**Kick-off: hand-fed double-end tenoning machine**

Small joinery shops make doors, window frames and cabinet panels. They cut and tenon one end, turn the piece round and do the other, which costs time and spoils the length. We will build them a machine that cuts a piece to length and tenons both ends in one pass, fed by hand by one operator. We plan 60 a year. It is a mid-priced machine: buyers compare prices, but expect it to last twenty years.

**Work**
- Finished length 800 to 2200 mm, width to 400 mm, thickness to 90 mm, mass to 60 kg.
- Tenons to 50 mm deep.
- Mitres to 45 degrees on 30 mm boards, in one pass.
- At least two pieces a minute in a batch.

**Site**
- Dusty indoor workshop, single shift, ordinary concrete floor.
- Working height 700 to 950 mm.
- For delivery, no more than 3.7 x 2.1 x 1.6 m and 1500 kg.
- Supply: 380 V three-phase, 50 Hz, at most 20 kW connected; air at 6 bar through 8 mm hose.
- Extraction hoses of 100 and 80 mm are already there.
- Customers keep their own saw blades and tenoning cutters, all with 30 mm bore, the cutters up to 200 mm in diameter.

**Safety**
- Tools stop within 10 seconds.
- Tools and drives are covered except where they cut.
- Work stays held if the air supply fails.
- An emergency stop is within the operator's reach.

**Our means**
We have a general machine shop with turning, milling, grinding, sheet metal work, welding and painting. Within a day's drive are foundries for iron and light alloys, forges, moulders of plastics and rubber, hardening and plating shops, and the usual dealers in stock and standard components.

**Design reasoning**

**What the work does to the machine**

At rated torque a 2.2 kW saw motor at 2840 rpm gives 7.4 N·m. That is 49 N at the rim of a 305 mm blade and 58 N at 255 mm. A 4 kW cutter drive, geared up, gives 8 N·m, or 80 N at a 200 mm cutter. Each end of the work therefore sees about 190 N, and about 410 N if all motors pull 2.2 times their torque.

The larger load is weight. A table with its clamp comes to about 52 kg (estimate) and carries half the work, 30 kg. Drawn back 0.7 m, it tips its station over the way on the operator's side with 82 x 9.81 x 0.58 = 470 N·m. The station's own 380 kg or so resists with about the same. Gravity alone leaves no safe margin, so keepers must grip under the ways.

**Two stations that both move**

A single-end machine keeps the turning round that the brief wants to end. One fixed and one moving station would save a screw and a nut, but the middle of the work would shift along the bed with every length. I use two mirrored stations on one 3200 mm bed. Each travels from 190 to 1040 mm from the middle on a Tr28 x 5 screw. The price is 170 turns a side for the longest change.

The ways are separate C45 bars, 52 x 16 mm, screwed to the iron bed. They can be ground before fitting and replaced when worn. Gib, keepers and a clamping lever hold each saddle.

**Moving the work, not the heads**

Six heads with motors and hoods are heavier than two tables, so the tables move. From the front of the lower blade to the back of the cutter is 772 mm. With 400 mm of work, the stroke must be at least 1172 mm; the rails give 1370.

Plain slideways at a friction of 0.15 would cost the operator about 240 N for both tables. Open ball bush blocks on two 25 mm hardened rails per table take a small part of that. Posts stand 460 mm apart. One block carries about 200 N on average, which bends a simply supported rail 0.1 mm; a 20 mm rail would bend 0.25 mm.

**Two small saws for 90 mm of wood**

One blade from below would have to reach 90 mm above the table, while its arbor stays some 80 mm under it. That means a 350 mm blade with a tall bare crown. I split the depth instead: a 305 mm blade below cuts 70 mm alone, and a 255 mm blade above finishes thicker work.

A stop pin keeps the arbors at least 273 mm apart in height. The radii add up to 280, so the cuts overlap by 7 mm. The lower saw stands 80 mm ahead along the feed, which leaves 4 mm between the teeth. Both turn against the feed, because a climbing blade would pull the hand-pushed tables in.

The blades sit directly on the motors, at 45 m/s for the larger one. A cutter at motor speed would reach only 30 m/s, so its spindle is belt-driven, 150 to 90 mm, to 4750 rpm and 50 m/s.

**Setting six heads by hand**

Powered axes do not suit the price. Each head has an iron lift slide and cross slide on 55 degree dovetails, moved by Tr20 x 4 screws in bronze nuts and locked by a gib screw. Both saws share one face of the column; the spindle has the other. Saws swivel 45 degrees on a pin. An M10 screw carries the head while its lock bolts are slack.

**Holding the work**

Work lies against dogs that rise 18 mm through the table tops. An air cylinder presses a rubber-faced shoe on each end. With an assumed friction of 0.4, a 50 mm bore at 6 bar holds 470 N, barely above the 410 N peak. A 63 mm bore presses with 1870 N and holds 750 N.

That force opens the clamp arm. At the thinnest part of its post the lever is about 354 mm, so 660 N·m gives about 80 MPa. I choose ductile iron for the arm; grey iron is enough for the rest of the frame. A second cylinder pushes panels against the dogs. A check valve keeps the clamps loaded if the supply fails.

**Making sixty a year**

- Bed, pedestals, saddles, columns, beams, spindle housings, table bodies and clamp arms are cast from foam patterns. These need no draft and allow ribs and hollows. Many machined faces stand proud as pads.
- Slides, at 360 of each a year, repay a proper sand pattern with draft, as do the column caps, bearing blocks, motor pulleys and pusher plates.
- Guards are laser-cut sheet, bent or rolled and welded; no press tool pays at this number.
- Screws, spindles, flanges and posts are turned. Spindles are 42CrMo4, ground on their seats.

Motors with spring-applied brakes, cylinders, valves, ball blocks, bearings, belts, blades and cutters are bought.

**Order of assembly**

Column and beam are first bolted to their saddle, and each clamp arm to its table top, and their dowel holes reamed together. Then come bed, pedestals and ways, levelled; saddles and length screws; columns with slides and lift screws; saw heads; milling heads, built aside; beams and rails; tables with clamps; stop buttons, air lines and cables.

**Check against the brief**

- Length: met, 705 mm (740 with a 50 mm tenon) to over 2400.
- Width: met, 454 mm, from the panel dog to the clamp arm's foot. The pushers reach only panels of 321 to 332 and 443 to 454 mm; others need a wooden packer. They do not reach narrow rails.
- Thickness: met; the saws cut 100 mm, and the spindle takes a 95 mm stack of cutters and spacers. In cuts deeper than 44 mm, offcuts longer than about 110 mm strike the lower motor's terminal box. On wide boards, ends longer than 48 mm strike the lower cross slide before they are cut off. A plate on each lower hood, ahead of the blade and as high as that slide, must turn back ends over 45 mm.
- Work mass: met; the tables are laid out for 40 kg each. Half of 60 kg, at a table's edge and over one carriage, brings a ball block to about 610 N of its 980 N.
- Tenon depth: met, (200 - 76) / 2 = 62 mm. The two discs fitted suit 20 mm boards; thicker work needs taller cutters.
- Mitre: met by the lower saw, to 40 mm thick, with the upper one wound up first. Work bevelled by the upper saw passes column and milling head only up to about 35 degrees.
- Two pieces a minute: to be tested. The clamps reach full pressure only some 3 seconds after both shoes have landed.
- Working height: met, 822 mm.
- Dust and floor: to be tested. Ways and ball blocks have wipers, and the spindle bearings are sealed; whether the bare screws and column ways need covers is to be tried. Levelling screws suit the bed to the floor.
- Delivery size: met, 3320 x 1860 x 1415 mm with tables and stations near the middle. In use, the drawn-back handle reaches 1624 mm from the bed's centre line.
- Mass: met by estimate, 1150 to 1260 kg; to be weighed.
- Power: to be tested. The motors give 4 x 2.2 + 2 x 4 = 16.8 kW at their shafts; at an assumed efficiency of 85 % they draw 19.8 kW, just under the limit. Brakes and controls come on top; the makers' data must show a total within 20 kW, or the saws need smaller motors. The control cabinet stands apart and is not part of this design.
- Air: met, one 8 mm push-in inlet at 6 bar.
- Tool bores: partly missed. All seats are 30 mm, but the saw flanges have drive pins, so blades also need two 10 mm holes on a 60 mm circle. Instead of pins, each outer flange needs a tongue in a slot of its arbor, lest braking loosen the nut; the motors must be ordered so. Cutters without four 9 mm holes on a 58 mm circle are held by the spindle nuts alone; whether that grip stands peak torque and braking has to be worked out.
- Extraction: partly missed. Cutters have 100 mm spouts and lower saws 80 mm; the upper saws have none. Each upper hood needs an 80 mm spout where the chips enter, and so two more hoses.
- Stopping: missed with the heaviest cutters. A lower saw has about 0.02 kg·m², so 0.02 x 297 / 3 N·m = 2 s. The spindles govern: a solid steel cutter stack of 200 x 90 mm counts 0.31 kg·m² at its motor, so 0.31 x 298 / 7 N·m = 13 s, too long. A stronger brake must be sized for the heaviest cutters.
- Covers: partly missed. The upper blades' hoods span only 128 degrees of the rim, so teeth beside the cut stay bare. Self-closing flaps, lifted by the work, must cover these teeth, the lower blades' crowns and the cutters, which stand 77 mm out of their hoods; their room beside the clamps has to be worked out. The model that follows has none of the changes this list calls for, and all of them hold up its release. There are no interlocks; the covers come off with tools.
- Work held without air: to be tested for leakage.
- Emergency stop: missed for long work. The nearer button is 0.65 m from the grip at loading and 0.8 m at the end of the push. But only the work links the tables, so long pieces are pushed at their middle, and at 2200 mm both buttons are then over 1 m to the side. A third stop button must stand beside the operator's path there, lower than the work and on a movable floor stand, for the stations need that room when set for short pieces. Whether it is in reach during the whole push is to be tried.
- Twenty years of use: to be tested. Before release, the lives of bearings, ball blocks and nuts and the clamp arm's fatigue must be calculated.
- Price: not costed.

One more point is open before ordering: a spindle motor with its brake may be some 80 mm longer than the 298 mm I have allowed.

design.py (build123d, millimetres) builds the pieces and their assembly, and ends with product, the parts list, where each made piece names the folder of its shop programs. Its other words: bodies: what moves as one, the first standing still; joins: how the copies of a body hold; joints: a tree, each at 0 in the pose drawn; stops: copies that meet at the end of a range; loops: pins that close a linkage; couples: gears, screws, belts and cables; springs: their two ends; order: each copy with the way it comes from, and how far; show: about six seconds of the product at work; carries: the load of its use; yearly: how many are made in a year; spec: the ratings, loads, sizes and flows of such a product; drives: what moves each axis; tools: tool points with their payload; harnesses: wires and cables with their ends, holds and runs, cut to length; tolerances: datums, sizes and fits that matter, by piece. Part 1 of 7:

FILE: design.py
"""Double-end saw and tenoner: two mirrored stations on one bed, each with two saws, a cutter spindle and a sliding table."""

import math
from collections import defaultdict
from functools import cache
from typing import NamedTuple

from build123d import *


# The bed runs along x; the operator stands at +y and feeds toward -y.
# Within a station x counts outward from the middle of its rail beam. Handed pieces are drawn for the right station.
# Nothing but the clamped work links the two tables, so long work is pushed at its middle.
# Stop pins keep the upright blades of a station apart, and blades and cutters out of the table's path. Heads are set at standstill.
# Screws on the heads that have no lock nut or pin go in with medium-strength threadlocker.
LEFT, RIGHT = -1, 1
HAND = {LEFT: "left", RIGHT: "right"}
PLAY = 0.05  # running clearance of machined faces
END_PLAY = 0.1  # of the feed screws
PRESS = 0.04  # interference of pressed spigots
CLEAR = {4: 4.5, 5: 5.5, 6: 6.6, 8: 9, 10: 11, 12: 13.5, 16: 17.5}  # ISO 273 clearance holes
PITCH = {4: 0.7, 5: 0.8, 6: 1, 8: 1.25, 10: 1.5, 12: 1.75, 16: 2}  # ISO 261 coarse threads
DRILL_POINT, JIG_POINT = 140, 118  # carbide drills, and those of the drill press
DRAFT, SPOT = 2, 2  # degrees on sand castings; depth of spot faces in cast skin
EDGE_BREAK, SHEET_BREAK, CAST_EDGE_R = 0.5, 0.3, 1.5  # on the machined, laser-cut and cast edges that a hand meets
OIL_HOLE, OIL_GROOVE_W, OIL_GROOVE_H, OILER_D, OILER_L = 5, 6, 1.5, 8, 9  # DIN 3410 F ball oilers
G14, G14_PITCH, G14_DEPTH = 13.16, 1.337, 12.5  # ISO 228 G1/4 air ports
G38 = 16.66  # ISO 228 G3/8, of the same pitch and depth
G18, G18_PITCH = 9.73, 0.907  # ISO 228 G1/8 exhausts
HOSE_D, COIL_D, MOTOR_CABLE_D = 8, 46, 10

# ---- How the machine is set
STATION_X = {LEFT: 615, RIGHT: 315}  # middle of the bed to the middle of the beam
STATION_MIN, STATION_MAX = 190, 1040  # work 700 to 2400 long
TABLE_Y = {LEFT: 60, RIGHT: 0}
HEAD_Z = {"upper saw": 970, "lower saw": 727, "mill": 695}  # middle of each head's slides
HEAD_X = {"upper saw": {LEFT: 360, RIGHT: 357}, "lower saw": {LEFT: 360, RIGHT: 410}, "mill": {LEFT: 370, RIGHT: 370}}  # middle of each cross slide
SHOULDER_X, TENON_L = 135, 40

# ---- Bed, ways and pedestals
BED_L, BED_W, BED_H, BED_MOUTH = 3200, 200, 236, 134
BED_END_H, BED_TAPER_X = 156, 1120
BED_WALL, BED_END_WALL, BED_RIB, BED_STOP_RIB, BED_LIP_H = 13, 25, 12, 16, 26
BED_LOW_RIBS, BED_LOW_RIB_H, BED_STOP_RIB_H = (620, 915), 180, 205
BED_PAD, BED_BOLT_SEAT, BOLT_BOSS_D = 4, 17, 40  # over the pedestals
CHIP_HOLES, CHIP_HOLE = (160, 470, 1400), (200, 90)
WAY_SPAN, WAY_W, WAY_T, WAY_CHAMFER = 250, 52, 16, 1
WAY_Y, WAY_GAP = (WAY_SPAN - WAY_W) / 2, WAY_SPAN - 2 * WAY_W
WAY_STEP = 3  # the shoulder that lines each way up
BED_LEDGE = 10  # widens the seat of each way
WAY_SCREW_Y, WAY_SCREWS = 90, [200 * (k - 7.5) for k in range(16)]
WAY_SINK, WAY_PLUG_D, WAY_PLUG_T = 11.5, 14, 3.3  # plugs shut the counterbores
PEDESTAL_X, PEDESTAL_H, PEDESTAL_W, PEDESTAL_L = 915, 214, 350, 680
PEDESTAL_SKIRT, PEDESTAL_FLARE = 82, (205, 118)  # upright part; a point on the hollow curve above it
PEDESTAL_WALL, PEDESTAL_BOSS_H = 9, 32
SOLE_W, SOLE_L, SOLE_T, SOLE_PAD, SOLE_RELIEF = 384, 720, 26, 65, 4
PEDESTAL_BOLTS = [(x, y) for x in (-125, 125) for y in (-48, 48)]
HEEL_L, HEEL_HOLE_Y, LEVELLING_X = 45, 382, 160  # behind each sole, with two levelling screws and a hole for an M16 floor anchor
BED_Z = PEDESTAL_H + BED_PAD
WAY_Z = BED_Z + BED_H + WAY_T

# ---- Length screws, ISO 2904 Tr28 x 5
LENGTH_D, LENGTH_PITCH, LENGTH_TIP_X, LENGTH_DROP = 28, 5, 125, 22  # the axis lies LENGTH_DROP under the way tops
LENGTH_JOURNAL, LENGTH_SQUARE, LENGTH_END, LENGTH_RELIEF = 20, 14, 60, (-42, -32)
THRUST_D, THRUST_H, THRUST_SEAT_D = 35, 10, 35.5  # 51104, whose housing washer centres itself on the balls
BLOCK_L, BLOCK_D, BLOCK_FLANGE, BLOCK_BOLT_Y = 28, 44, 12, 38
LENGTH_LOCK_THREAD = (BLOCK_L - 1, BLOCK_L + 13)  # M20 x 1
LENGTH_NUT_D, LENGTH_NUT_L, LENGTH_NUT_FLANGE, LENGTH_NUT_SCREW_Y = 44, 40, 12, 31

# ---- Saddles
SADDLE_X, SADDLE_W, SADDLE_T = (-130, 520), 330, 30
SADDLE_L, SADDLE_MID = SADDLE_X[1] - SADDLE_X[0], sum(SADDLE_X) / 2
SADDLE_RELIEF = 8
LUG_X, LUG_W, LUG_DROP = (140, 140 + LENGTH_NUT_L), 84, 60  # holds the length nut and meets the bed's stop ribs
KEEPER_W, KEEPER_T, KEEPER_BOLT_Y, KEEPER_BOLTS = 50, 8, 145, (-300, -150, 0, 150, 300)
KEEPER_Y = BED_W / 2 + BED_LEDGE + 4 + KEEPER_W / 2
SADDLE_GIB_W, SADDLE_GIB_T, SADDLE_GIB_DIMPLE, SADDLE_GIB_SCREWS = WAY_T - 1, 6, 2, (-225, -75, 75, 225)
SADDLE_LOCK, LEVER_STUD, LEVER_L = -190, 40, 78  # a clamping lever presses the gib onto the way
STRIP_L = SADDLE_L - 14  # keepers and gib
SADDLE_GUIDE, SADDLE_LIP = (-WAY_SPAN / 2, WAY_SPAN / 2 + PLAY + SADDLE_GIB_T + 0.5), -WAY_T - PLAY
WIPER_X, WIPER_W, WIPER_L, WIPER_T, WIPER_POCKET = (SADDLE_X[0] + 11, SADDLE_X[1] - 11), 8, WAY_W - 4, 6, 5  # felt, squeezed 1 onto the ways
SADDLE_GROOVE_L = 540

# ---- Rail beams and rails
BEAM_W, BEAM_H, BEAM_Y = 145, 140, (-730, 750)
BEAM_WALL, BEAM_TOP, BEAM_RIBS = 9, 12, (-440, -140, 140, 480)
BEAM_FOOT_W, BEAM_FOOT_L, BEAM_FOOT_T, BEAM_RELIEF = 240, 300, 15, 3
BEAM_BOLTS, BEAM_DOWELS = [(x, y) for x in (-102, 102) for y in (-118, 118)], [(-102, 0), (102, 0)]
BEAM_LUG_W, BEAM_LUG_L, BEAM_LUG_H = 38, 22, 48
RAIL_PAD_W, RAIL_PAD_H = 26, 3
RAIL_D, RAIL_L, RAIL_Y, RAIL_X, RAIL_RISE = 25, 1665, 24, 55, 33
RAIL_POSTS, POST_D, POST_FOOT_D, POST_SEAT = (-690, -230, 230, 690), 10, 22, 1.5
BUFFER_D, BUFFER_T, BUFFER_STUD = 45, 12, 30
BUFFER_SLEEVE = CLEAR[8], 12, 10.5  # the nut is tightened on it, and squeezes the buffer by an eighth
BUSH_W, BUSH_L, BUSH_H, BUSH_TOP, BUSH_HOLES, BUSH_SET_SCREWS = 60, 65, 45, 27, 40, 20  # open ball bush block for a 25 rail

# ---- Columns
COLUMN_X, COLUMN_Y, COLUMN_D, COLUMN_H = 375, -25, 110, 718
COLUMN_FOOT_W, COLUMN_FOOT_L, COLUMN_FOOT_T = 230, 160, 20
COLUMN_BOLTS, COLUMN_DOWELS = [(x, y) for x in (-97, 97) for y in (-60, 60)], [(-100, 28), (100, 28)]
COLUMN_RIB_T, COLUMN_RIB_W = 16, 30
WINDOW_W, WINDOW_TOP = 98, 694
WINDOW_FLOOR, LOW_TIE, HIGH_TIE, TIE_Y = 112, (140, 156), (348, 364), (-8, 21)  # ties across the window, which also stop the lift nuts
DOVETAIL_W, DOVETAIL_H, DOVETAIL_ANGLE, DOVETAIL_LAND = 150, 18, 55, 1.5
COLUMN_NECK, COLUMN_NECK_H = 3, 50  # the cutters run out over the foot
LIFT_SCREW_IN = 22  # behind the way's face
LIFT_SCREW_Y, SAW_SCREW_X = COLUMN_D / 2 - LIFT_SCREW_IN, 18
LIFT_SCREWS = {"upper saw": (SAW_SCREW_X, LIFT_SCREW_Y), "lower saw": (-SAW_SCREW_X, LIFT_SCREW_Y), "mill": (0, -LIFT_SCREW_Y)}
CAP_T, CAP_BOSS_D, CAP_BOSS_H, CAP_SCREWS = 9, 30, 18, [(-22, -5), (22, -5)]

# ---- Lift and cross slides, with ISO 2904 Tr20 x 4 screws. y counts from the column's face
SLIDE, LIFT_PLATE_T = 210, 22
CROSS_L, CROSS_BACK, CROSS_FACE, CROSS_EDGE_R = 280, 23, 62, 4
CROSS_WINDOW_X, CROSS_WINDOW = 116, (24, 80)
CROSS_SCREW_Y, CHANNEL_Y, CHANNEL_W = 34, (19, 50), 34
SCREW_PLATE_T, STOP_PLATE_T, END_SCREWS = 15, 6, [(51, -32), (51, 32)]
GIB_T, GIB_SEAT, GIB_SEAT_D, GIB_SCREWS = 8, DOVETAIL_W / 2 - 1, 8.5, (-80, 0, 80)  # the middle screw is the lock
LIFT_GIB_L, CROSS_GIB_L = SLIDE - 1, CROSS_L - 1
GROOVE_OFFSET, SLIDE_GROOVE_L, OILER_OFFSET = 60, 136, 55  # oil grooves across and along a slide, and its oilers along it
FEED_D, FEED_PITCH, FEED_JOURNAL, FEED_SQUARE, SQUARE_L, FEED_RELIEF = 20, 4, 16, 12, 16, (-13, -5)
TRAPEZOID_ANGLE, TRAPEZOID_CLEAR, BACKLASH, FEED_THREAD_END = 30, 0.25, 0.2, -10
FEED_CHAMFER = 2.5  # past the root at each end of a screw's or nut's thread, so that no feather edge stands
LIFT_THREAD_L, LIFT_END_L, CROSS_THREAD_L, CROSS_END_L = 604, 55, 150, 77
COLLAR_D, COLLAR_L, THRUST_WASHER_T, COLLAR_PIN = 28, 16, 2, 6
SHIM = FEED_JOURNAL, 22, 0.5  # DIN 988, picked from 0.2 to 0.8 at assembly to set a cross screw's end play
LIFT_NUT_W, LIFT_NUT_H, LIFT_NUT_D, LIFT_SPIGOT, LIFT_SPIGOT_L = 88, 46, 42, 25, 18
LIFT_NUT_SCREWS, LIFT_NUT_SINK = (-35, 35), 7
STOP_PIN_D, STOP_PIN_SEAT, CROSS_STOP_Z = 8, 12, 40  # pressed home in the lift slides
LIFT_STOP_L, CROSS_STOP_L = 45, {"lower saw": 32, "mill": 40}  # between the saws' slides; against a cross slide's screw plate
CROSS_NUT_X, CROSS_NUT_L, CROSS_SPIGOT, CROSS_SPIGOT_L = GROOVE_OFFSET, 40, 20, 13
TOOLING_HOLES = [(x, z) for x in (-40, 40) for z in (-45, 45)]  # hold a slide down while it is milled
SWIVEL_PIN, SWIVEL_D, SWIVEL_W, SWIVEL_T, SWIVEL_BOLT_R, TILT = 20, 200, 140, 15, 87, 45
TILT_ARM, TILT_EAR_D, TILT_ANCHOR, TILT_SCREW_H = 120, 36, (116, 93), 30  # swivel to tilt nut; the rod end, inward of and above the swivel; the screw's axis off the slide
TILT_SCREW_D, TILT_SCREW_L, TILT_NUT_D, TILT_NUT_HEAD_D, TILT_NUT_HEAD_T = 10, 160, 20, 24, 4
ROD_END_D, ROD_END_T, ROD_END_BALL, ROD_END_BALL_W, ROD_END_L, ROD_END_THREAD_L, ROD_END_NUT_H = 28, 10.5, 19.05, 14, 48, 29, 5  # ISO 12240-4 K, M10

# ---- Saw heads. z counts from the arbor's shoulder toward the blade
SAW_RPM, SAW_WATTS = 2840, 2200
SAW_H, SAW_SHOULDER = 90, 190  # pad to axis; swivel centre to shoulder
SAW_NECK_D, SAW_SECTION, SAW_CORNER = 70, (142, 124), 16  # the square case, high and wide
SAW_NECK, SAW_BODY, SAW_TAIL = (-62, -6), (-262, -80), -320
SAW_COWL, SAW_COWL_NOSE, SAW_COWL_TAPER = -268, 12, 20  # seam of the fan cowl; its drawn-in end
SAW_PAD_SCREWS = [(a, b) for a in (-50, 50) for b in (-28, 28)]  # along, across
RAISER, RAISER_SHIFT = (120, 75, 80), (15, 30)  # sets the lower motor 80 ahead of the upper one; how far outward of and below its swivel
SAW_BOX, SAW_BOX_H, SAW_GLAND_H, GLAND_L = (-170, -95), 108, 90, 20  # terminal box, on top
SAW_CLIP = -308  # holds the cable on the cowl
ARBOR_D, ARBOR_THREAD, ARBOR_SEAT, ARBOR_L = 30, 24, 33, 48  # saw bore 30; M24 x 2
ARBOR_KEY, SPANNER_HOLE_D, SPANNER_CIRCLE = 10, 6, 64  # a hexagon key in the arbor, or a pin spanner in the outer flange, holds against the nut
BLADE_D, BLADE_T, BLADE_TEETH = {"upper saw": 255, "lower saw": 305}, 2.2, 60
BLADE_KERF, BLADE_GULLET, BLADE_SLOT_L, BLADE_SLOT_W, BLADE_STOP_D = 3.2, 10, 35, 1.5, 6
FLANGE_D, INNER_FLANGE_T, OUTER_FLANGE_T, ARBOR_NUT_H = 90, 20, 12, 12
FLANGE_BACK_D, FLANGE_RIM, FLANGE_RELIEF = 76, 7, 1
DRIVE_PIN_D, DRIVE_PIN_L, DRIVE_PIN_SEAT, DRIVE_PIN_CIRCLE, PIN_HOLE_D = 10, 20, 12, 60, 10.2  # for blades with pin holes 2/10/60
GUARD_R, GUARD_ANGLE, GUARD_BACK, GUARD_BACK_T, GUARD_W = 181, 128, -20, 4, 51
GUARD_COLLAR_D, GUARD_COLLAR_BORE, GUARD_COLLAR_FOOT, GUARD_COLLAR_END = 105, 96, 12, {"upper saw": GUARD_BACK, "lower saw": 12}
GUARD_SCREW_CIRCLE, GUARD_TAP_L, GUARD_VENT_D = 83, 16, 10  # four M6 draw the collar onto the motor's end shield
LIP_LAP, LIP_SCREWS = 12, {"upper saw": (-54, 0, 54), "lower saw": (-45, 45)}  # over the teeth; degrees from a hood's middle
PAN_TOP, PAN_LUG, PAN_HOLE = 75, 60, 84  # the lower hood's edge and top lugs, above the arbor; the hole for its nut
NUT_CAP_L = 14  # shuts that hole, 3 clear of the arbor's end
DEFLECTOR_KNEE, DEFLECTOR_ANGLE, DEFLECTOR_L = 72, 12.5, 148  # from so far below the arbor the lower hood's back leans to within 4 of the blade; at full tilt it still falls 32 degrees outward
SAW_SPOUT_D, SAW_SPOUT_L, SAW_SPOUT_R = 80, 45, 135  # at the bottom of the lower hood
SHEET, THIN_SHEET, PLATE, BEND_R = 3, 2, 6, 4

# ---- Milling heads. The origin is on the spindle's axis, level with the middle of the slides
SPINDLE_Y = -242
BARREL_D, BARREL_Z, BARREL_BORE = 110, (-110, 105), 64
BRACKET_X, BRACKET_Y, BRACKET_BOLT_Z = (62, 258), (52, 100), 72
BRACKET_PIN_X, BRACKET_BOLT_SINK, JACK_BOLT = 138, 16, (96, 28)  # a bolt stops the hole for jacking the head off its pin
BRACKET_WALL, NECK_RELIEF = 14, 6
BRACKET_DOWEL_Z, BRACKET_DOWEL_IN = -92, 18  # sets the spindle upright; its depth in the cross slide
MOTOR_RPM, MOTOR_WATTS = 2850, 4000
MOTOR_X, MOTOR_Y, MOTOR_Z = 375, -33, -135  # the shaft's shoulder
MOTOR_H, MOTOR_FEET, MOTOR_FOOT_T = 100, [(x, z) for x in (-80, 80) for z in (63, 203)], 13  # IEC 100L feet
MOTOR_SHAFT_D, MOTOR_SHAFT_L, MOTOR_L = 28, 60, 298
MOTOR_BODY_D, MOTOR_FIN_D, MOTOR_COWL_D, MOTOR_FINS = 160, 186, 195, (34, 214)
MOTOR_GLAND = (112, 56, 116)
MOTOR_PLATE_X, MOTOR_PLATE_Z, MOTOR_PLATE_T = 488, (-100, 95), 15
MOTOR_IN, MOTOR_OUT = 18, 20  # the motor slides in to take the belts, and out to tighten them
MOTOR_PAD_X, MOTOR_PAD_W = (266, 486), 32  # machined strips under the motor's feet and washers
UPPER_BEARING, LOWER_BEARING = (40, 80, 18), (35, 72, 17)  # 6208, 6207, sealed and greased for life
TOP_SPIGOT, BOTTOM_SPIGOT = 4, 4.5  # centre the caps in the bearings' bores
UPPER_BEARING_TOP = BARREL_Z[1] - TOP_SPIGOT
UPPER_BEARING_Z, LOWER_BEARING_Z = UPPER_BEARING_TOP - UPPER_BEARING[2], -105
SPINDLE_BODY_D, UPPER_LAND_D, LOWER_LAND_D = 46, 38, 33
SPINDLE_FOOT, SPINDLE_SHOULDER, SPINDLE_SEAT_TOP, SPINDLE_TOP = -185, 133, 236, 272
FINE_PITCH, UNDERCUT_W, RUN_OUT_W = 1.5, 2, 3  # DIN 509 and DIN 76 grooves
TOP_CAP_H, BOTTOM_CAP_H, BEARING_CAP_CIRCLE, CAP_SINK = 26, 18, 95, 7
SEAL_GAP, SEAL_GROOVE_W, SEAL_GROOVE_H, SEAL_LIP = 0.25, 4, 3, 3  # gap seals: nothing rubs, and a groove full of grease stops the dust
CUTTER_D, CUTTER_T, CUTTER_TEETH, TENON_T, FLINGER_T, SPACER_D, SPINDLE_NUT_H = 200, 6, 24, 8, 10, 40, 16
CUTTER_PLATE_T, CUTTER_GULLET = 4.5, 16  # relieved between hub and tips
LONG_SPACER_L, SPINDLE_NUT_FLATS = 75, 36
CUTTER_SEAT_D = 76  # a tenon 60 long passes it
KEY_PIN_D, KEY_PIN_L, KEY_PIN_DEPTH, KEY_PIN_Z = 6, 12, 9, SPINDLE_SHOULDER + 6  # keys the flinger to the spindle
CUTTER_BOLT_CIRCLE, CUTTER_STAGGER = 58, 45 + 180 / CUTTER_TEETH  # four bolts drive the cutters; the second is set half a tooth on
MOTOR_PULLEY_D, SPINDLE_PULLEY_D, PULLEY_L, GROOVES = 150, 90, 40, (11, 26)  # pitch diameters, section A
BELT_W, BELT_H, BELT_TOP, BELT_ANGLE, GROOVE_H = 13, 8, 3.3, 38, 12
PULLEY_HUB_D, PULLEY_RECESS_D, PULLEY_WEB = 55, 116, 13
PULLEY_WASHER_D, PULLEY_WASHER_T, PULLEY_SCREW_HEAD = 50, 7, 22.4  # shaft end washers, countersunk for ISO 10642 M10
WASHER_PIN_D, WASHER_PIN_L, WASHER_PIN_Y = 4, 12, -19.5  # pins the washer to the hub, so that it cannot turn the screw
KEY_W, KEY_H, KEY_DEPTH, KEYWAY_DEPTH, KEY_L = 8, 7, 4, 3.3, 32  # DIN 6885
LOCK_PIN_D, LOCK_TIP, LOCK_STROKE, LOCK_SPRING, LOCK_BUSH, KNOB_X = 8, 25, 10, (37, 63), (45, 72), 120
LOCK_ROOM_D, LOCK_COLLAR_L, LOCK_THREAD, LOCK_SEAT, LOCK_FLATS = 11.5, 4, 16, BARREL_D / 2 - 1, 16
LOCK_BOSS_D, LOCK_BOSS_X = 20, 26  # bears the pin close to the spindle
SPRING_WIRE, SPRING_D, SPRING_COILS, SPRING_FREE = 0.8, 10.5, 7, 34
HOOD_X, HOOD_Y, HOOD_Z, HOOD_R = (-23, 130), (-135, 138), (BARREL_Z[1] + TOP_CAP_H - PLATE, 280), 100
LID_SCREWS = [(-6, 125), (106, 125), (-6, -122), (117, -25)]
HOOD_LUG_W, HOOD_LUG_T = 20, 8
SPOUT_D, SPOUT_L, SPOUT_Y, SPOUT_Z, SPOUT_RISE = 100, 102, 48, 196, 25
SPOUT_FLANGE, SPOUT_SCREWS = 130, 108
BAND_Z, BAND_MOTOR_R, BAND_SPINDLE_R, BAND_ENDS = (-194, -116), 110, 70, (-184, -30)  # it ends at these angles about the spindle and the motor
COVER_X, COVER_EDGE_Y, COVER_FLANGE_X, COVER_TOP, COVER_BOLTS = (80, 40, 254), 38, (156, 254), -66, [(180, -82), (224, -82)]
CASE_Z, CASE_SPINDLE_R, CASE_MOTOR_R, CASE_SEAM = (-206, BARREL_Z[0] - BOTTOM_CAP_H - PLATE), 56, 86, 1  # shuts the belts in behind the guard
CASE_SPINDLE_HOLE, CASE_MOTOR_HOLE, CASE_PILLARS, CASE_PILLAR_D = 40, 80, (100, 250), 16
CASE_EARS, CASE_EAR_W = (-95, -45), 20  # back the free end of the belt guard
CASE_VENTS, CASE_VENT = [175 + 15 * k for k in range(-3, 4)], (60, 6)  # dust falls out, and no finger gets in

# ---- Tables and clamps. The origin is the middle of the table's top face
TOP_X, TOP_L, TOP_T, TOP_NECK_X, TOP_NECK_Y = (-100, 125), 600, 15, 80, (-180, -130)
BOX_W, BOX_L, BOX_H, BOX_WALL = 98, 580, 88, 8
CARRIAGE_Y, CARRIAGE_W, CARRIAGE_L, CARRIAGE_T, CARRIAGE_PAD = 115, 170, 70, 12, 7
BRIDGE_T, BRIDGE_PAD_W = 12, 48
CARRIAGE_SCREWS = [(x, y) for x in (-14, 14) for y in (-22, 22)]
TOP_SCREWS, TOP_TAP = [(x, y) for x in (-26, 26) for y in (-255, -185, 0, 255)], 10  # blind, from below
TABLE_H = TOP_T + BOX_H + CARRIAGE_PAD + CARRIAGE_T
DOGS = {"inner dog": (-75, 140), "outer dog": (75, 140), "panel dog": (75, 262)}  # pushed up from below, two square a rail under the shoe; the pusher presses a panel onto the third
DOG_D, DOG_RISE, DOG_COLLAR_D, DOG_COLLAR_H = 20, 18, 28, 6
DOG_BUSH_D, DOG_FLANGE_D, DOG_FLANGE_H, DOG_RING, DOG_GROOVE_W = 25, 32, 15, (19, 2.5), 3  # an O-ring in its bush holds each dog up or flush
DOG_RING_Z, DOG_PIN_Z, DOG_PIN_IN = -3.5, -10, 3  # under the table top; the pin runs in a slot of the dog, and stops it flush
TABLE_STROKE = RAIL_L - 2 * CARRIAGE_Y - BUSH_L
ARM_W, ARM_H, ARM_DEPTH, ARM_TIP, ARM_HEEL = 95, 248, 37, 232, -262
POST_Y, ARM_THROAT = (-287, -235), [(-235, 118), (-198, 172), (-145, 211)]
ARM_WEB, ARM_SIDE = 14, 10
ARM_FOOT_W, ARM_FOOT_Y, ARM_FOOT_T = 146, (-289, -202), 15
ARM_BOLTS, ARM_DOWELS = [[(x, y) for x in (-61, 61) for y in rows] for rows in ((-275, -213), (-244,))]
CLAMP_Y, CLAMP_PAD, GUIDE_Y, GUIDE_D, GUIDE_L = 92, 3, -98, 14, 235
GUIDE_BUSH_D, GUIDE_FLATS, GUIDE_FLATS_Z, GUIDE_THREAD_L = 20, 12, (3, 15), 15
CLAMP = dict(bore=63, stroke=175, square=75, length=296, screws=56.5, thread=8, spigot=45, port=G38, reach=37)  # ISO 15552; its rod is tapped
PUSHER = dict(bore=50, stroke=25, square=64, length=131, screws=46.5, thread=8, spigot=40, port=G14, reach=69)  # ISO 15552
CYLINDER_CAP, CYLINDER_WALL, SLEEVE_BOLT_D, SLEEVE_BOLT_L, TIE_ROD_END = 24, 3.5, 12, 16, 9
ROD_D, ROD_SHOULDER, ROD_FLATS, ROD_THREAD, ROD_TAP, ROD_TAP_L = 20, 37, 17, 16, 10, 18
PUSHER_Y, PUSHER_Z, PUSHER_BOSS_L, PUSHER_PLATE_Y, PUSHER_PLATE_T, PUSHER_PLATE_TOP, PUSHER_PLATE_R = -290, 76, 32, -228, 12, 114, 3
TONGUE_W, FOOT_NOTCH_Y = 60, -235  # the pusher plate reaches through the arm's foot, down to the table
SKID_L, SKID_T, TUNNEL_R, TUNNEL_ROOF = 51, 12, 6, 24  # its skid runs on the table in a tunnel of that foot, and takes the work's moment
COUPLING_D, COUPLING_L, COUPLING_FLATS, COUPLING_SPIGOT, COUPLING_SPIGOT_L = 34, 15, 30, 25, 10.5  # on the pusher's rod
COUPLING_FLOAT, COUPLING_PLAY, COUPLING_WEB, COUPLING_RECESS_D = 0.5, 0.3, 6, 36  # the plate floats on it, sideways and endways
CIRCLIP_T, CIRCLIP_ROOT, CIRCLIP_GROOVE_W = 1.2, 23.9, 1.3  # DIN 471, 25
PACKER_SCREWS = [(-30, -36), (30, -36)]  # for a wooden packer, with which the pusher reaches panels under 450 wide
SHOE_Y, SHOE_W, SHOE_T, PAD_Y, PAD_T = (-115, 190), 40, 25, (-5, 190), 10  # the pad comes down to 4 over the table
SHOE_Z, SHOE_SINK = ARM_H + CLAMP_PAD - ROD_SHOULDER - SHOE_T, 10.5
HANDLE_X, HANDLE_Y, HANDLE_W, HANDLE_T, HANDLE_SCREWS = -66, (180, 915), 20, 15, (200, 275)
GRIP_D, GRIP_L, GRIP_Y = 26, 100, 900
VALVE_X, VALVE_Z, VALVE = -26, 228, (100, 35, 28)  # on the nose of the left arm: long, high, thick
VALVE_STROKE, VALVE_TAP, VALVE_SCREWS = 12, 9, [(-13, 11), (13, 11)]
SPOOL_D, SPOOL_STEM, SPOOL_LAND, VALVE_PASSAGE, VALVE_KNOB_D, VALVE_KNOB_L = 10, 6, 5, 5, 24, 22
KNOB_GUARD_H, KNOB_GUARD_L, KNOB_GUARD_R, KNOB_GUARD_GAP = 40, 45, 10, 6  # its cheek stands across the end of the drawn knob
VALVE_PORTS = {"R": (-2, 1, G18), "A": (-1, -1, G14), "P": (0, 1, G14), "B": (1, -1, G14), "S": (2, 1, G18)}  # strokes along the spool, above or below, thread
SOFT_START_L, DUMP_L, DUMP_STEM, DUMP_STEM_D, DUMP_SLEEVE_D, DUMP_STROKE = 30, 58, (6, 42), 16, 26, 10  # both valves stand on port P, and a second soft start valve hangs under port A
FITTING_H, FITTING_L, UNION_D, UNION_L, HOSE_IN = 15.5, 23.5, 14, 42, 16
FITTING_CROWN, NEEDLE_D, NEEDLE_RISE, NEEDLE_KNOB_D = 8, 5, 14, 10  # the throttle's needle stands on its crown
NEEDLE_PITCH, NEEDLE_THREAD = 0.5, (FITTING_H + 3, FITTING_H + FITTING_CROWN)
OUTLETS = {"elbow": [(1, 0)], "throttle": [(1, 0)], "tee": [(1, 0), (1, 180)], "twin elbow left": [(1, 0), (2, -90)], "twin elbow right": [(1, 0), (2, 90)]}  # tier and swivel angle of each hose
HOSE_CLIP_WALL, HOSE_CLIPS = 1.5, {"Twin hose clip": {"A": 5, "B": -5}, "Hose clip": {"P": 0}}
ARM_CLIP, RISER_CLIP, SUPPLY_CLIPS = (-32, -140), (135, 229, 120), {"nose": (0, 237, 0), "heel": (-185, 237, 0)}  # x, y on the arm; y, z and degrees of rise on the left arm's inner side
FORKS, FORK_SPAN = {"A": ((-170, CLAMP_Y + 7, 584), -8), "B": ((-112, CLAMP_Y - 16, 564), 35)}, 14  # beside the left clamp's top: middle, and degrees of rise
UNION_Y, UNION_OFF = CLAMP_Y + 21, (PUSHER["square"] + UNION_D) / 2  # on the right clamp; on the left pusher
TIE_Z, TIE_W, TIE_T, TIE_R = 430, 3.6, 1.2, 49  # pair the hoses beside the clamps' barrels
TIE_ANGLES = {"left barrel": 186, "riser": 166, "right barrel": 174}

# ---- Air service unit, motor sockets and stop buttons
FRL_X, FRL_Z, FRL_OFF, FRL_L, FRL_BODY, FRL_HOLES = -12, 58, 32, 90, 40, (-24, 24)
SOCKET_X, SOCKET, SOCKET_SCREWS = 345, (130, 110, 62), (-45, 45)  # wide, high, deep
SOCKET_GLANDS = {"stop": -45, "lower saw": -15, "upper saw": 15, "mill": 45}
SOCKET_TOP, SOCKET_GLAND_Z, SOCKET_BACK, SOCKET_WALL, INSERT_EARTH = -12, -45, 5, 3, (38, 44, -98)  # from its screws; the earth terminal at each end of its insert
EARTH_BAR, EARTH_BAR_AT, EARTH_BAR_SCREWS, EARTH_WAY_D = (96, 9, 9), (0, 18, -74), (-42, 42), 5.2  # on a ledge in the socket's box
EARTH_WAYS = {"insert": -30, "lower saw": -15, "upper saw": 0, "mill": 15, "saddle": 30}  # one conductor in each
EARTH_X, EARTH_LUG_T, EARTH_WASHER_T, EARTH_GLAND = SOCKET_X + 125, 0.8, 1.6, (44, -70)  # stud on the saddle; y and z of its wire's gland on the socket
CLIP_AT, CLIP_REACH, CLIP_T = (503, 120), 13, 1.5  # holds the spindle motor's cable on the saddle
STOP_X, STOP_Y, STOP_Z = 180, 930, 220  # 720 above the floor; the mushroom stands beside and behind the drawn-back table
STOP_ARM_Z, STOP_ARM_BOLTS, STOP_BEND_R, STOP_SEAT = (55, 105), (640, 720), 8, 76  # its bracket, on the beam's outer wall
STOP_BOX, STOP_SCREWS, STOP_STROKE = (68, 27, 53), [(-27, -18), (27, 18)], 5  # square, base, over the lid
STOP_CLIP_Y, STOP_CLIP_Z, STOP_ARM_CLIP, STOP_CABLE_D = (620, 440), 22, (830, 67), 7

# ---- Coiled hoses: first fitting, the coil's axis in the machine's coordinates, first and last pitch, start angle, points of the plain tail, last fitting
ACROSS, COIL_NEST = [(-396, 146, 1348), (-320, 140, 1278), (-200, 130, 1212), (-72, 120, 1190), (100, 106, 1250), (208, 98, 1338)], 10  # the turns of B hang between those of A, a little in front
ACROSS_A, ACROSS_B = [[(x, y + sense * COIL_NEST / 2, z) for x, y, z in ACROSS] for sense in (1, -1)]
ALONG_BEAM = [(-578, -388, 864), (-538, -398, 765), (-498, -467, 662), (-482, -596, 612), (-445, -700, 598), (-384, -754, 592)]
COILS = {"Coiled hose A": ("fork A stem", ACROSS_A, (31, 31), 60, [], "right clamp A branch"),
         "Coiled hose B": ("fork B stem", ACROSS_B, (31, 31), 240, [], "union B branch"),
         "Coiled supply hose": ("check valve branch", ALONG_BEAM, (44, 19), 320, [(-425, -766, 535)], "service unit")}

SADDLE_Z = WAY_Z + SADDLE_T
RAIL_Z = SADDLE_Z + BEAM_H + RAIL_RISE
TABLE_Z = RAIL_Z + BUSH_TOP + TABLE_H

X, Y, Z = Vector(1, 0, 0), Vector(0, 1, 0), Vector(0, 0, 1)
STANDING = (Align.CENTER, Align.CENTER, Align.MIN)
SENSES = (-1, 1)
QUARTERS = [(a, b) for a in SENSES for b in SENSES]


# ======================================================================== Features


def polar(r, angle):
    return r * math.cos(math.radians(angle)), r * math.sin(math.radians(angle))


def about(width, middle=0):
    return middle - width / 2, middle + width / 2


def outline(plane, points):
    """A closed polygon on a plane; a third number rounds that corner."""
    with BuildSketch(plane) as sketch:
        with BuildLine():
            Polyline(*[p[:2] for p in points], close=True)
        make_face()
        for u, v, radius in (p for p in points if len(p) == 3):
            fillet(sketch.vertices().sort_by_distance((u, v, 0))[0], radius)
    return sketch.sketch


def across(axis, level):
    """The plane square to an axis, whose points are (y, z), (x, z) or (x, y)."""
    return {X: Plane.YZ.offset(level), Y: Plane.XZ.offset(-level), Z: Plane.XY.offset(level)}[axis]


def prism(axis, span, points, mode=Mode.ADD, draft=0):
    """An outline extruded over a span of an axis."""
    extrude(outline(across(axis, span[0]), points), abs(span[1] - span[0]), dir=axis * math.copysign(1, span[1] - span[0]), taper=draft, mode=mode)


def turned(points, mode=Mode.ADD):
    """A profile of (diameter, z) points revolved about z."""
    revolve(outline(Plane.XZ, [(p[0] / 2, *p[1:]) for p in points]), Axis.Z, mode=mode)


def slab(x, y, z, mode=Mode.ADD):
    with Locations((min(x), min(y), min(z))):
        Box(abs(x[1] - x[0]), abs(y[1] - y[0]), abs(z[1] - z[0]), align=Align.MIN, mode=mode)


def corners(u, v, radius):
    return [(u[0], v[0], radius), (u[1], v[0], radius), (u[1], v[1], radius), (u[0], v[1], radius)]


def cast_pad(axis, span, points, *ends):
    """A foot, plate or pad of a casting, with its rim rounded at the low (0) or high (-1) end."""
    with BuildPart(mode=Mode.PRIVATE) as pad:
        prism(axis, span, points)
        rims = pad.edges().group_by(Axis((0, 0, 0), axis))
        fillet([edge for end in ends for edge in rims[end]], CAST_EDGE_R)
    add(pad.part)


def bosses(places, way, d, length, mode=Mode.ADD):
    with Locations(*[Plane(p, z_dir=way).location for p in places]):
        Cylinder(d / 2, length, align=STANDING, mode=mode)


def holes(places, way, d, depth):
    bosses(places, way, d, depth, Mode.SUBTRACT)


class Holes(NamedTuple):
    """Like holes: the middles of their mouths, the way into the metal, and their finished diameter and depth."""

    kind: str  # drilled, tapped or reamed; with a flat floor, sunk or (as a fit) bored
    places: list
    way: Vector
    d: float
    depth: float
    blind: bool = False
    pitch: float = 0
    point: float = DRILL_POINT
    lead: float = 0  # chamfer at the mouth

    def pilot(self):
        """Diameter, full depth and length of point of the drill that starts the hole."""
        under, past = {"tapped": (self.pitch, 2 * self.pitch), "reamed": (0.2, 2)}.get(self.kind, (0, 0))
        d = round(self.d - under, 1)
        return d, self.depth + past * self.blind, d / 2 / math.tan(math.radians(self.point / 2))


def clearance(places, way, screw, depth):
    return Holes("drilled", places, way, CLEAR[screw], depth)


def tapped(places, way, d, depth, blind=False, pitch=None, point=DRILL_POINT):
    return Holes("tapped", places, way, d, depth, blind, pitch or PITCH[d], point)


def oiler_seats(places, way):
    return Holes("reamed", places, way, OILER_D, OILER_L, blind=True)


def drill(table):
    for row in table.values():
        d, depth, point = row.pilot()
        floor = [(d, row.depth), (d, depth), (0, depth + point)] if row.blind else [(0, row.depth)]
        with BuildPart(mode=Mode.PRIVATE) as hole:
            turned(list(dict.fromkeys([(0, 0), (row.d + 2 * row.lead, 0), (row.d, row.lead), (row.d, row.depth), *floor])))
        with Locations(*[Plane(p, z_dir=row.way).location for p in row.places]):
            add(hole.part, mode=Mode.SUBTRACT)


class Slots(NamedTuple):
    """Like slots with round ends: the middles of their mouths, the way into the metal, and the way that they run."""

    places: list
    way: Vector
    along: Vector
    length: float
    width: float
    depth: float


def slot(table):
    for row in table.values():
        with BuildSketch(*[Plane(p, x_dir=row.along, z_dir=row.way) for p in row.places]) as mouths:
            SlotOverall(row.length, row.width)
        extrude(mouths.sketch, row.depth, dir=row.way, mode=Mode.SUBTRACT)


class Breaks(NamedTuple):
    """Square edges that are broken over a span of an axis. Each is its place across the axis and the two senses in which it points."""

    axis: Vector
    span: tuple
    edges: list

    def sections(self):
        past, back = 1, 1 + EDGE_BREAK
        return [[(u - a * back, v + b * past), (u + a * past, v + b * past), (u + a * past, v - b * back)] for u, v, a, b in self.edges]


def break_edges(table):
    for row in table.values():
        for section in row.sections():
            prism(row.axis, row.span, section, Mode.SUBTRACT)


def break_sheet_edges(sheet, thickness):
    """Where the narrow, cut faces meet the two skins."""
    cut = sheet.faces().filter_by(lambda face: 2 * face.area < thickness * sum(edge.length for edge in face.edges()))
    on_skins = (sheet.faces() - cut).edges()
    chamfer([edge for edge in cut.edges() if edge in on_skins], SHEET_BREAK)


def ends_broken(d, span, edge):
    """(diameter, z) of a round with both ends chamfered; a negative edge gives a bore."""
    return [(d - 2 * edge, span[0]), (d, span[0] + abs(edge)), (d, span[1] - abs(edge)), (d - 2 * edge, span[1])]


def undercut(d, root, span):
    """(diameter, z) of the groove in which a thread or a grinding wheel runs out."""
    return [(d, span[0]), (root, span[0]), (root, span[1]), (d, span[1])]


def run_out(d, pitch, shoulder, sense):
    """The groove at a thread's shoulder, as diameter, root and span."""
    return d, round(d - 1.5 * pitch - 0.05, 1), sorted((shoulder, shoulder + sense * RUN_OUT_W))


def groove(*grooves):
    for d, root, span in grooves:
        turned(undercut(2 * d, root, span), Mode.SUBTRACT)


def sleeve(outside, inside=None):
    """A turned piece from its outside and its bore, both listed upward."""
    turned([*outside, *reversed(inside or [(0, outside[0][1]), (0, outside[-1][1])])])


def hexagon(flats, span, mode=Mode.ADD):
    prism(Z, span, [polar(flats / math.sqrt(3), 60 * k) for k in range(6)], mode)


def flats(size, span, count):
    """Spanner flats on a round end: two, or four for a square."""
    with Locations((0, 0, span[0])):
        with PolarLocations(size, count):
            Box(size, 2 * size, span[1] - span[0], align=STANDING, mode=Mode.SUBTRACT)


def handed(side):
    if side == LEFT:
        mirror(about=Plane.YZ, mode=Mode.REPLACE)


def flank(depth):
    """Half the width of a dovetail, so far behind its face."""
    return DOVETAIL_W / 2 - depth / math.tan(math.radians(DOVETAIL_ANGLE))


def dovetail(face, deep=DOVETAIL_H):
    """(across, height) of one side of a dovetail, from its root to its face. The land clears the groove's corner."""
    return [(flank(deep), face - deep), (flank(DOVETAIL_LAND), face - DOVETAIL_LAND), (flank(DOVETAIL_LAND), face)]


def dovetail_groove(face):
    """(across, height) of the groove over a dovetail with that face, with room for the gib on its + side."""
    lip = DOVETAIL_H - 1 - DOVETAIL_LAND
    side = [(flank(lip), face - DOVETAIL_H), (flank(lip), face - lip), (flank(-PLAY), face + PLAY)]
    return [(u + PLAY + GIB_T + 0.5, v) for u, v in side] + [(-u, v) for u, v in reversed(side)]


# ======================================================================== Frame


def bed_profile(inset, top):
    end, rise = BED_L / 2 - (BED_END_WALL if inset else 0), BED_H - BED_END_H
    return [(-end, top), (-end, rise + inset), (-BED_TAPER_X, inset), (BED_TAPER_X, inset), (end, rise + inset), (end, top)]


def bed_rib(x, top, thick=BED_RIB):
    floor = max(0, abs(x) - BED_TAPER_X) * (BED_H - BED_END_H) / (BED_L / 2 - BED_TAPER_X) + BED_WALL / 2
    wall = BED_W / 2 - BED_WALL
    half = [(thick + 2, -wall - 2), (thick + 2, -wall), (thick / 2, -wall, 6), (thick / 2, wall, 6), (thick + 2, wall), (thick + 2, wall + 2)]
    prism(Z, (floor, top), [(x + sense * u, sense * v, *radius) for sense in (1, -1) for u, v, *radius in half])


BED_BOLTS = [(middle + x, y) for middle in about(2 * PEDESTAL_X) for x, y in PEDESTAL_BOLTS]
BED_SCREW_Z = BED_H + WAY_T - LENGTH_DROP
BED_HOLES = {
    "way screws": tapped([(x, y, BED_H) for y in about(2 * WAY_SCREW_Y) for x in WAY_SCREWS], -Z, 8, 18, blind=True),
    "pedestal bolt seats": Holes("sunk", [(x, y, BED_BOLT_SEAT + SPOT) for x, y in BED_BOLTS], -Z, 33, SPOT),
    "pedestal bolts": clearance([(x, y, -BED_PAD) for x, y in BED_BOLTS], Z, 16, BED_PAD + BED_BOLT_SEAT),
    **{f"{hand} length screw": Holes("drilled", [(side * BED_L / 2, 0, BED_SCREW_Z)], -side * X, LENGTH_D + 2, BED_END_WALL) for side, hand in HAND.items()},
    **{f"{hand} bearing block": tapped([(side * BED_L / 2, y, BED_SCREW_Z) for y in about(2 * BLOCK_BOLT_Y)], -side * X, 10, BED_END_WALL) for side, hand in HAND.items()},
}
BED_BREAKS = {"shoulders": Breaks(X, about(BED_L - 4 * BED_END_WALL), [(a * width / 2, BED_H + WAY_STEP, a * b, 1) for a in SENSES for width, b in zip((BED_MOUTH, WAY_GAP), SENSES)])}


@cache
def bed_casting():
    with BuildPart() as casting:
        prism(Y, about(BED_W), bed_profile(0, BED_H))
        fillet(casting.edges().filter_by(lambda e: e.center().Z < BED_H - 1), 5)
        slab(about(BED_L), about(WAY_GAP), (BED_H, BED_H + WAY_STEP))
        ledge = [(BED_W / 2, BED_H - 2 * BED_LEDGE), (BED_W / 2 + BED_LEDGE, BED_H - BED_LEDGE), (BED_W / 2 + BED_LEDGE, BED_H)]
        prism(X, about(BED_L), ledge + [(-y, z) for y, z in reversed(ledge)])
        with BuildPart(mode=Mode.SUBTRACT) as room:
            prism(Y, about(BED_W - 2 * BED_WALL), bed_profile(BED_WALL, BED_H - BED_LIP_H))
            fillet(room.edges().filter_by(lambda e: e.center().Z < BED_H - BED_LIP_H - 1), 6)
        prism(Z, (BED_H - BED_LIP_H, BED_H + WAY_STEP), corners(about(BED_L - 2 * BED_END_WALL), about(BED_MOUTH), 6), Mode.SUBTRACT)
        bed_rib(0, BED_H - 8)
        for side in (LEFT, RIGHT):
            for x in (STATION_MIN + LUG_X[0] - BED_STOP_RIB / 2, STATION_MAX + LUG_X[1] + BED_STOP_RIB / 2):  # the saddle's stops
                bed_rib(side * x, BED_STOP_RIB_H, BED_STOP_RIB)
            for x in BED_LOW_RIBS:
                bed_rib(side * x, BED_LOW_RIB_H)
            for x in CHIP_HOLES:  # the slings pass here too
                prism(Z, (0, BED_END_H), corners(about(CHIP_HOLE[0], side * x), about(CHIP_HOLE[1]), 30), Mode.SUBTRACT)
            slab((side * BED_L / 2, side * (BED_L / 2 - BED_END_WALL)), about(WAY_GAP), (BED_H, BED_H + WAY_T - 1))
            prism(Z, (-BED_PAD, 0), corners(about(PEDESTAL_W, side * PEDESTAL_X), about(BED_W - 12), 6))
        bosses([(x, y, BED_WALL) for x, y in BED_BOLTS], Z, BOLT_BOSS_D, BED_BOLT_SEAT + SPOT - BED_WALL)
    return casting.part

@cache
def make_bed():
    with BuildPart() as bed:
        add(bed_casting())
        break_edges(BED_BREAKS)
        drill(BED_HOLES)
    return bed.part


WAY_SEATS = [(x, WAY_SCREW_Y - WAY_Y, WAY_T) for x in WAY_SCREWS]
WAY_HOLES = {"screws": clearance(WAY_SEATS, -Z, 8, WAY_T), "screw heads": Holes("sunk", WAY_SEATS, -Z, WAY_PLUG_D, WAY_SINK)}
WAY_BREAKS = {"underside": Breaks(X, about(BED_L), [(a * WAY_W / 2, 0, a, -1) for a in SENSES])}


@cache
def make_way():
    with BuildPart() as way:
        Box(BED_L, WAY_W, WAY_T, align=STANDING)
        chamfer(way.edges().filter_by(Axis.X).group_by(Axis.Z)[-1], WAY_CHAMFER)
        break_edges(WAY_BREAKS)
        drill(WAY_HOLES)
    return way.part


def pedestal_profile(wall):
    half, top = PEDESTAL_L / 2 - wall, BED_W / 2 - 3 - wall / 2
    with BuildSketch(Plane.YZ) as profile:
        with BuildLine():
            Polyline((0, SOLE_RELIEF - wall), (half, SOLE_RELIEF - wall), (half, PEDESTAL_SKIRT - wall))
            ThreePointArc((half, PEDESTAL_SKIRT - wall), (PEDESTAL_FLARE[0] - wall / 2, PEDESTAL_FLARE[1] - wall), (top, PEDESTAL_H - wall))
            Line((top, PEDESTAL_H - wall), (0, PEDESTAL_H - wall))
            mirror(about=Plane.YZ)
        make_face()
    return profile.sketch


PEDESTAL_HOLES = {
    "bed bolts": tapped([(x, y, PEDESTAL_H) for x, y in PEDESTAL_BOLTS], -Z, 16, PEDESTAL_BOSS_H),
    "levelling screws": tapped([(x, HEEL_HOLE_Y, SOLE_T) for x in about(2 * LEVELLING_X)], -Z, 16, SOLE_T - SOLE_RELIEF),
    "floor anchor": clearance([(0, HEEL_HOLE_Y, SOLE_T)], -Z, 16, SOLE_T - SOLE_RELIEF),
}


@cache
def pedestal_casting():
    with BuildPart() as casting:
        extrude(pedestal_profile(0), PEDESTAL_W / 2, both=True)
        fillet(casting.edges().filter_by(lambda e: SOLE_T < e.center().Z < PEDESTAL_H - 1), 6)
        prism(Z, (0, SOLE_T), corners(about(SOLE_W), about(SOLE_L), 10))
        fillet(casting.faces().filter_by(Plane.XY).filter_by_position(Axis.Z, SOLE_T - 1, SOLE_T + 1)[0].outer_wire().edges(), 6)
        slab(about(SOLE_W - 2 * SOLE_PAD), about(SOLE_L), (0, SOLE_RELIEF), Mode.SUBTRACT)
        slab(about(SOLE_W), about(SOLE_L - 2 * SOLE_PAD), (0, SOLE_RELIEF), Mode.SUBTRACT)
        prism(Z, (SOLE_RELIEF, SOLE_T), corners(about(2 * LEVELLING_X + HEEL_L), (PEDESTAL_L / 2, SOLE_L / 2 + HEEL_L), 10))
        with BuildPart(mode=Mode.SUBTRACT) as room:
            extrude(pedestal_profile(PEDESTAL_WALL), PEDESTAL_W / 2 - PEDESTAL_WALL, both=True)
            fillet(room.edges().filter_by(lambda e: SOLE_T < e.center().Z < PEDESTAL_H - PEDESTAL_WALL - 1), 4)
        bosses(PEDESTAL_HOLES["bed bolts"].places, -Z, BOLT_BOSS_D, PEDESTAL_BOSS_H)
        holes([(0, 0, PEDESTAL_H)], -Z, 120, PEDESTAL_WALL)  # sand and sling hole
    return casting.part


@cache
def make_pedestal():
    with BuildPart() as pedestal:
        add(pedestal_casting())
        drill(PEDESTAL_HOLES)
    return pedestal.part


SADDLE_OILERS = [(sum(LUG_X) / 2, y, SADDLE_T) for y in (-WAY_Y, 0, WAY_Y)]  # over both ways and the nut
SADDLE_GIB_SEATS = sorted((*SADDLE_GIB_SCREWS, SADDLE_LOCK))
SADDLE_HOLES = {
    "nut": Holes("bored", [(LUG_X[1], 0, -LENGTH_DROP)], -X, LENGTH_NUT_D, LENGTH_NUT_L),
    "nut screws": tapped([(LUG_X[1], y, -LENGTH_DROP) for y in about(2 * LENGTH_NUT_SCREW_Y)], -X, 8, 22, blind=True),
    "keeper bolts": tapped([(SADDLE_MID + x, y, SADDLE_LIP) for y in about(2 * KEEPER_BOLT_Y) for x in KEEPER_BOLTS], Z, 10, 22, blind=True),
    "gib screws and lock": tapped([(SADDLE_MID + x, SADDLE_W / 2, -WAY_T / 2) for x in SADDLE_GIB_SEATS], -Y, 8, SADDLE_W / 2 - SADDLE_GUIDE[1]),
    "beam and column bolts": tapped([(x, y, SADDLE_T) for x, y in BEAM_BOLTS] + [(COLUMN_X + x, COLUMN_Y + y, SADDLE_T) for x, y in COLUMN_BOLTS], -Z, 12, 23, blind=True),
    "socket screws and earth stud": tapped([(x, SADDLE_W / 2, SADDLE_T / 2) for x in (*[SOCKET_X + u for u in SOCKET_SCREWS], EARTH_X)], -Y, 6, 16, blind=True),
    "cable clip": tapped([(CLIP_AT[0] - CLIP_REACH, CLIP_AT[1], SADDLE_T)], -Z, 5, 14, blind=True),
    "oilers": oiler_seats(SADDLE_OILERS, -Z),
    "oil holes": Holes("drilled", SADDLE_OILERS, -Z, OIL_HOLE, SADDLE_T + 4),
}
SADDLE_DOWEL_HOLES = {"dowels": Holes("reamed", [(x, y, SADDLE_T) for x, y in BEAM_DOWELS] + [(COLUMN_X + x, COLUMN_Y + y, SADDLE_T) for x, y in COLUMN_DOWELS], -Z, 8, SADDLE_T - SADDLE_RELIEF)}
SADDLE_BREAKS = {
    "sides of the lips": Breaks(X, SADDLE_X, [(a * SADDLE_W / 2, SADDLE_LIP, a, -1) for a in SENSES]),
    "ends of the lips": Breaks(Y, about(SADDLE_W), [(x, SADDLE_LIP, a, -1) for x, a in zip(SADDLE_X, SENSES)]),
    "ends of the lands": Breaks(Y, SADDLE_GUIDE, [(x, 0, a, -1) for x, a in zip(SADDLE_X, SENSES)]),
}
SADDLE_SLOTS = {
    "oil grooves": Slots([(SADDLE_MID, y, 0) for y in about(2 * WAY_Y)], Z, X, SADDLE_GROOVE_L, OIL_GROOVE_W, OIL_GROOVE_H),
    "wiper pockets": Slots([(x, y, 0) for x in WIPER_X for y in about(2 * WAY_Y)], Z, Y, WIPER_L, WIPER_W, WIPER_POCKET),
}


@cache
def saddle_casting():
    ceiling, neck = SADDLE_RELIEF, LUG_W / 2
    with BuildPart() as casting:
        prism(Z, (SADDLE_LIP, SADDLE_T), corners(SADDLE_X, about(SADDLE_W), 8))
        fillet(casting.edges().group_by(Axis.Z)[-1], 4)
        slab(SADDLE_X, SADDLE_GUIDE, (SADDLE_LIP, 0), Mode.SUBTRACT)
        prism(X, SADDLE_X, corners(about(WAY_GAP), (SADDLE_LIP, ceiling), 5), Mode.SUBTRACT)
        half = [(neck + 8, ceiling + 2), (neck + 8, ceiling), (neck, ceiling, 6), (neck, -LUG_DROP, 8)]
        prism(X, LUG_X, half + [(-y, *rest) for y, *rest in reversed(half)])
    return casting.part


@cache
def make_saddle(side):
    with BuildPart() as saddle:
        add(saddle_casting())
        break_edges(SADDLE_BREAKS)
        drill(SADDLE_HOLES | SADDLE_DOWEL_HOLES)
        slot(SADDLE_SLOTS)
        handed(side)
    return saddle.part


@cache
def make_way_wiper():
    with BuildPart() as wiper:
        with BuildSketch():
            SlotOverall(WIPER_L, WIPER_W, rotation=90)
        extrude(amount=WIPER_T)
    return wiper.part


KEEPER_HOLES = {"bolts": clearance([(x, KEEPER_BOLT_Y - KEEPER_Y, KEEPER_T) for x in KEEPER_BOLTS], -Z, 10, KEEPER_T)}


@cache
def make_keeper():
    with BuildPart() as keeper:
        Box(STRIP_L, KEEPER_W, KEEPER_T, align=STANDING)
        drill(KEEPER_HOLES)
    return keeper.part


SADDLE_GIB_HOLES = {"screw seats": Holes("sunk", [(x, 0, SADDLE_GIB_T) for x in SADDLE_GIB_SEATS], -Z, GIB_SEAT_D, SADDLE_GIB_DIMPLE)}


@cache
def make_saddle_gib():
    with BuildPart() as gib:
        Box(STRIP_L, SADDLE_GIB_W, SADDLE_GIB_T, align=STANDING)
        drill(SADDLE_GIB_HOLES)
    return gib.part


def trapezoid_thread(d, pitch, tip, relief, lead_out=0):
    """(diameter, z) from a lead screw's tip to the end of its run-out groove, into which the thread may be chamfered."""
    root = d - pitch - 2 * TRAPEZOID_CLEAR - 0.5
    return [(root - 0.5, tip), (d, tip + (pitch + 1) / 2), (d, relief[0] - lead_out), *undercut(d, root, relief)[1:]]


LENGTH_SCREW = [*trapezoid_thread(LENGTH_D, LENGTH_PITCH, LENGTH_TIP_X - BED_L / 2, LENGTH_RELIEF), (LENGTH_D, 1), (LENGTH_JOURNAL, 1), (LENGTH_JOURNAL, LENGTH_LOCK_THREAD[1]),
                (LENGTH_JOURNAL - 2, LENGTH_LOCK_THREAD[1] + 1), (LENGTH_JOURNAL - 2, LENGTH_END - 1), (LENGTH_JOURNAL - 4, LENGTH_END)]


@cache
def make_length_screw():
    with BuildPart() as screw:
        sleeve(LENGTH_SCREW)
        flats(LENGTH_SQUARE, (LENGTH_END - SQUARE_L, LENGTH_END), 4)
    return screw.part


LENGTH_NUT_PLAN = corners(about(LENGTH_NUT_D + 2), about(LUG_W - 2), 8)
LENGTH_NUT_BODY = [(LENGTH_NUT_D - 2, -LENGTH_NUT_L), (LENGTH_NUT_D - PLAY, 1 - LENGTH_NUT_L), (LENGTH_NUT_D - PLAY, 0)]
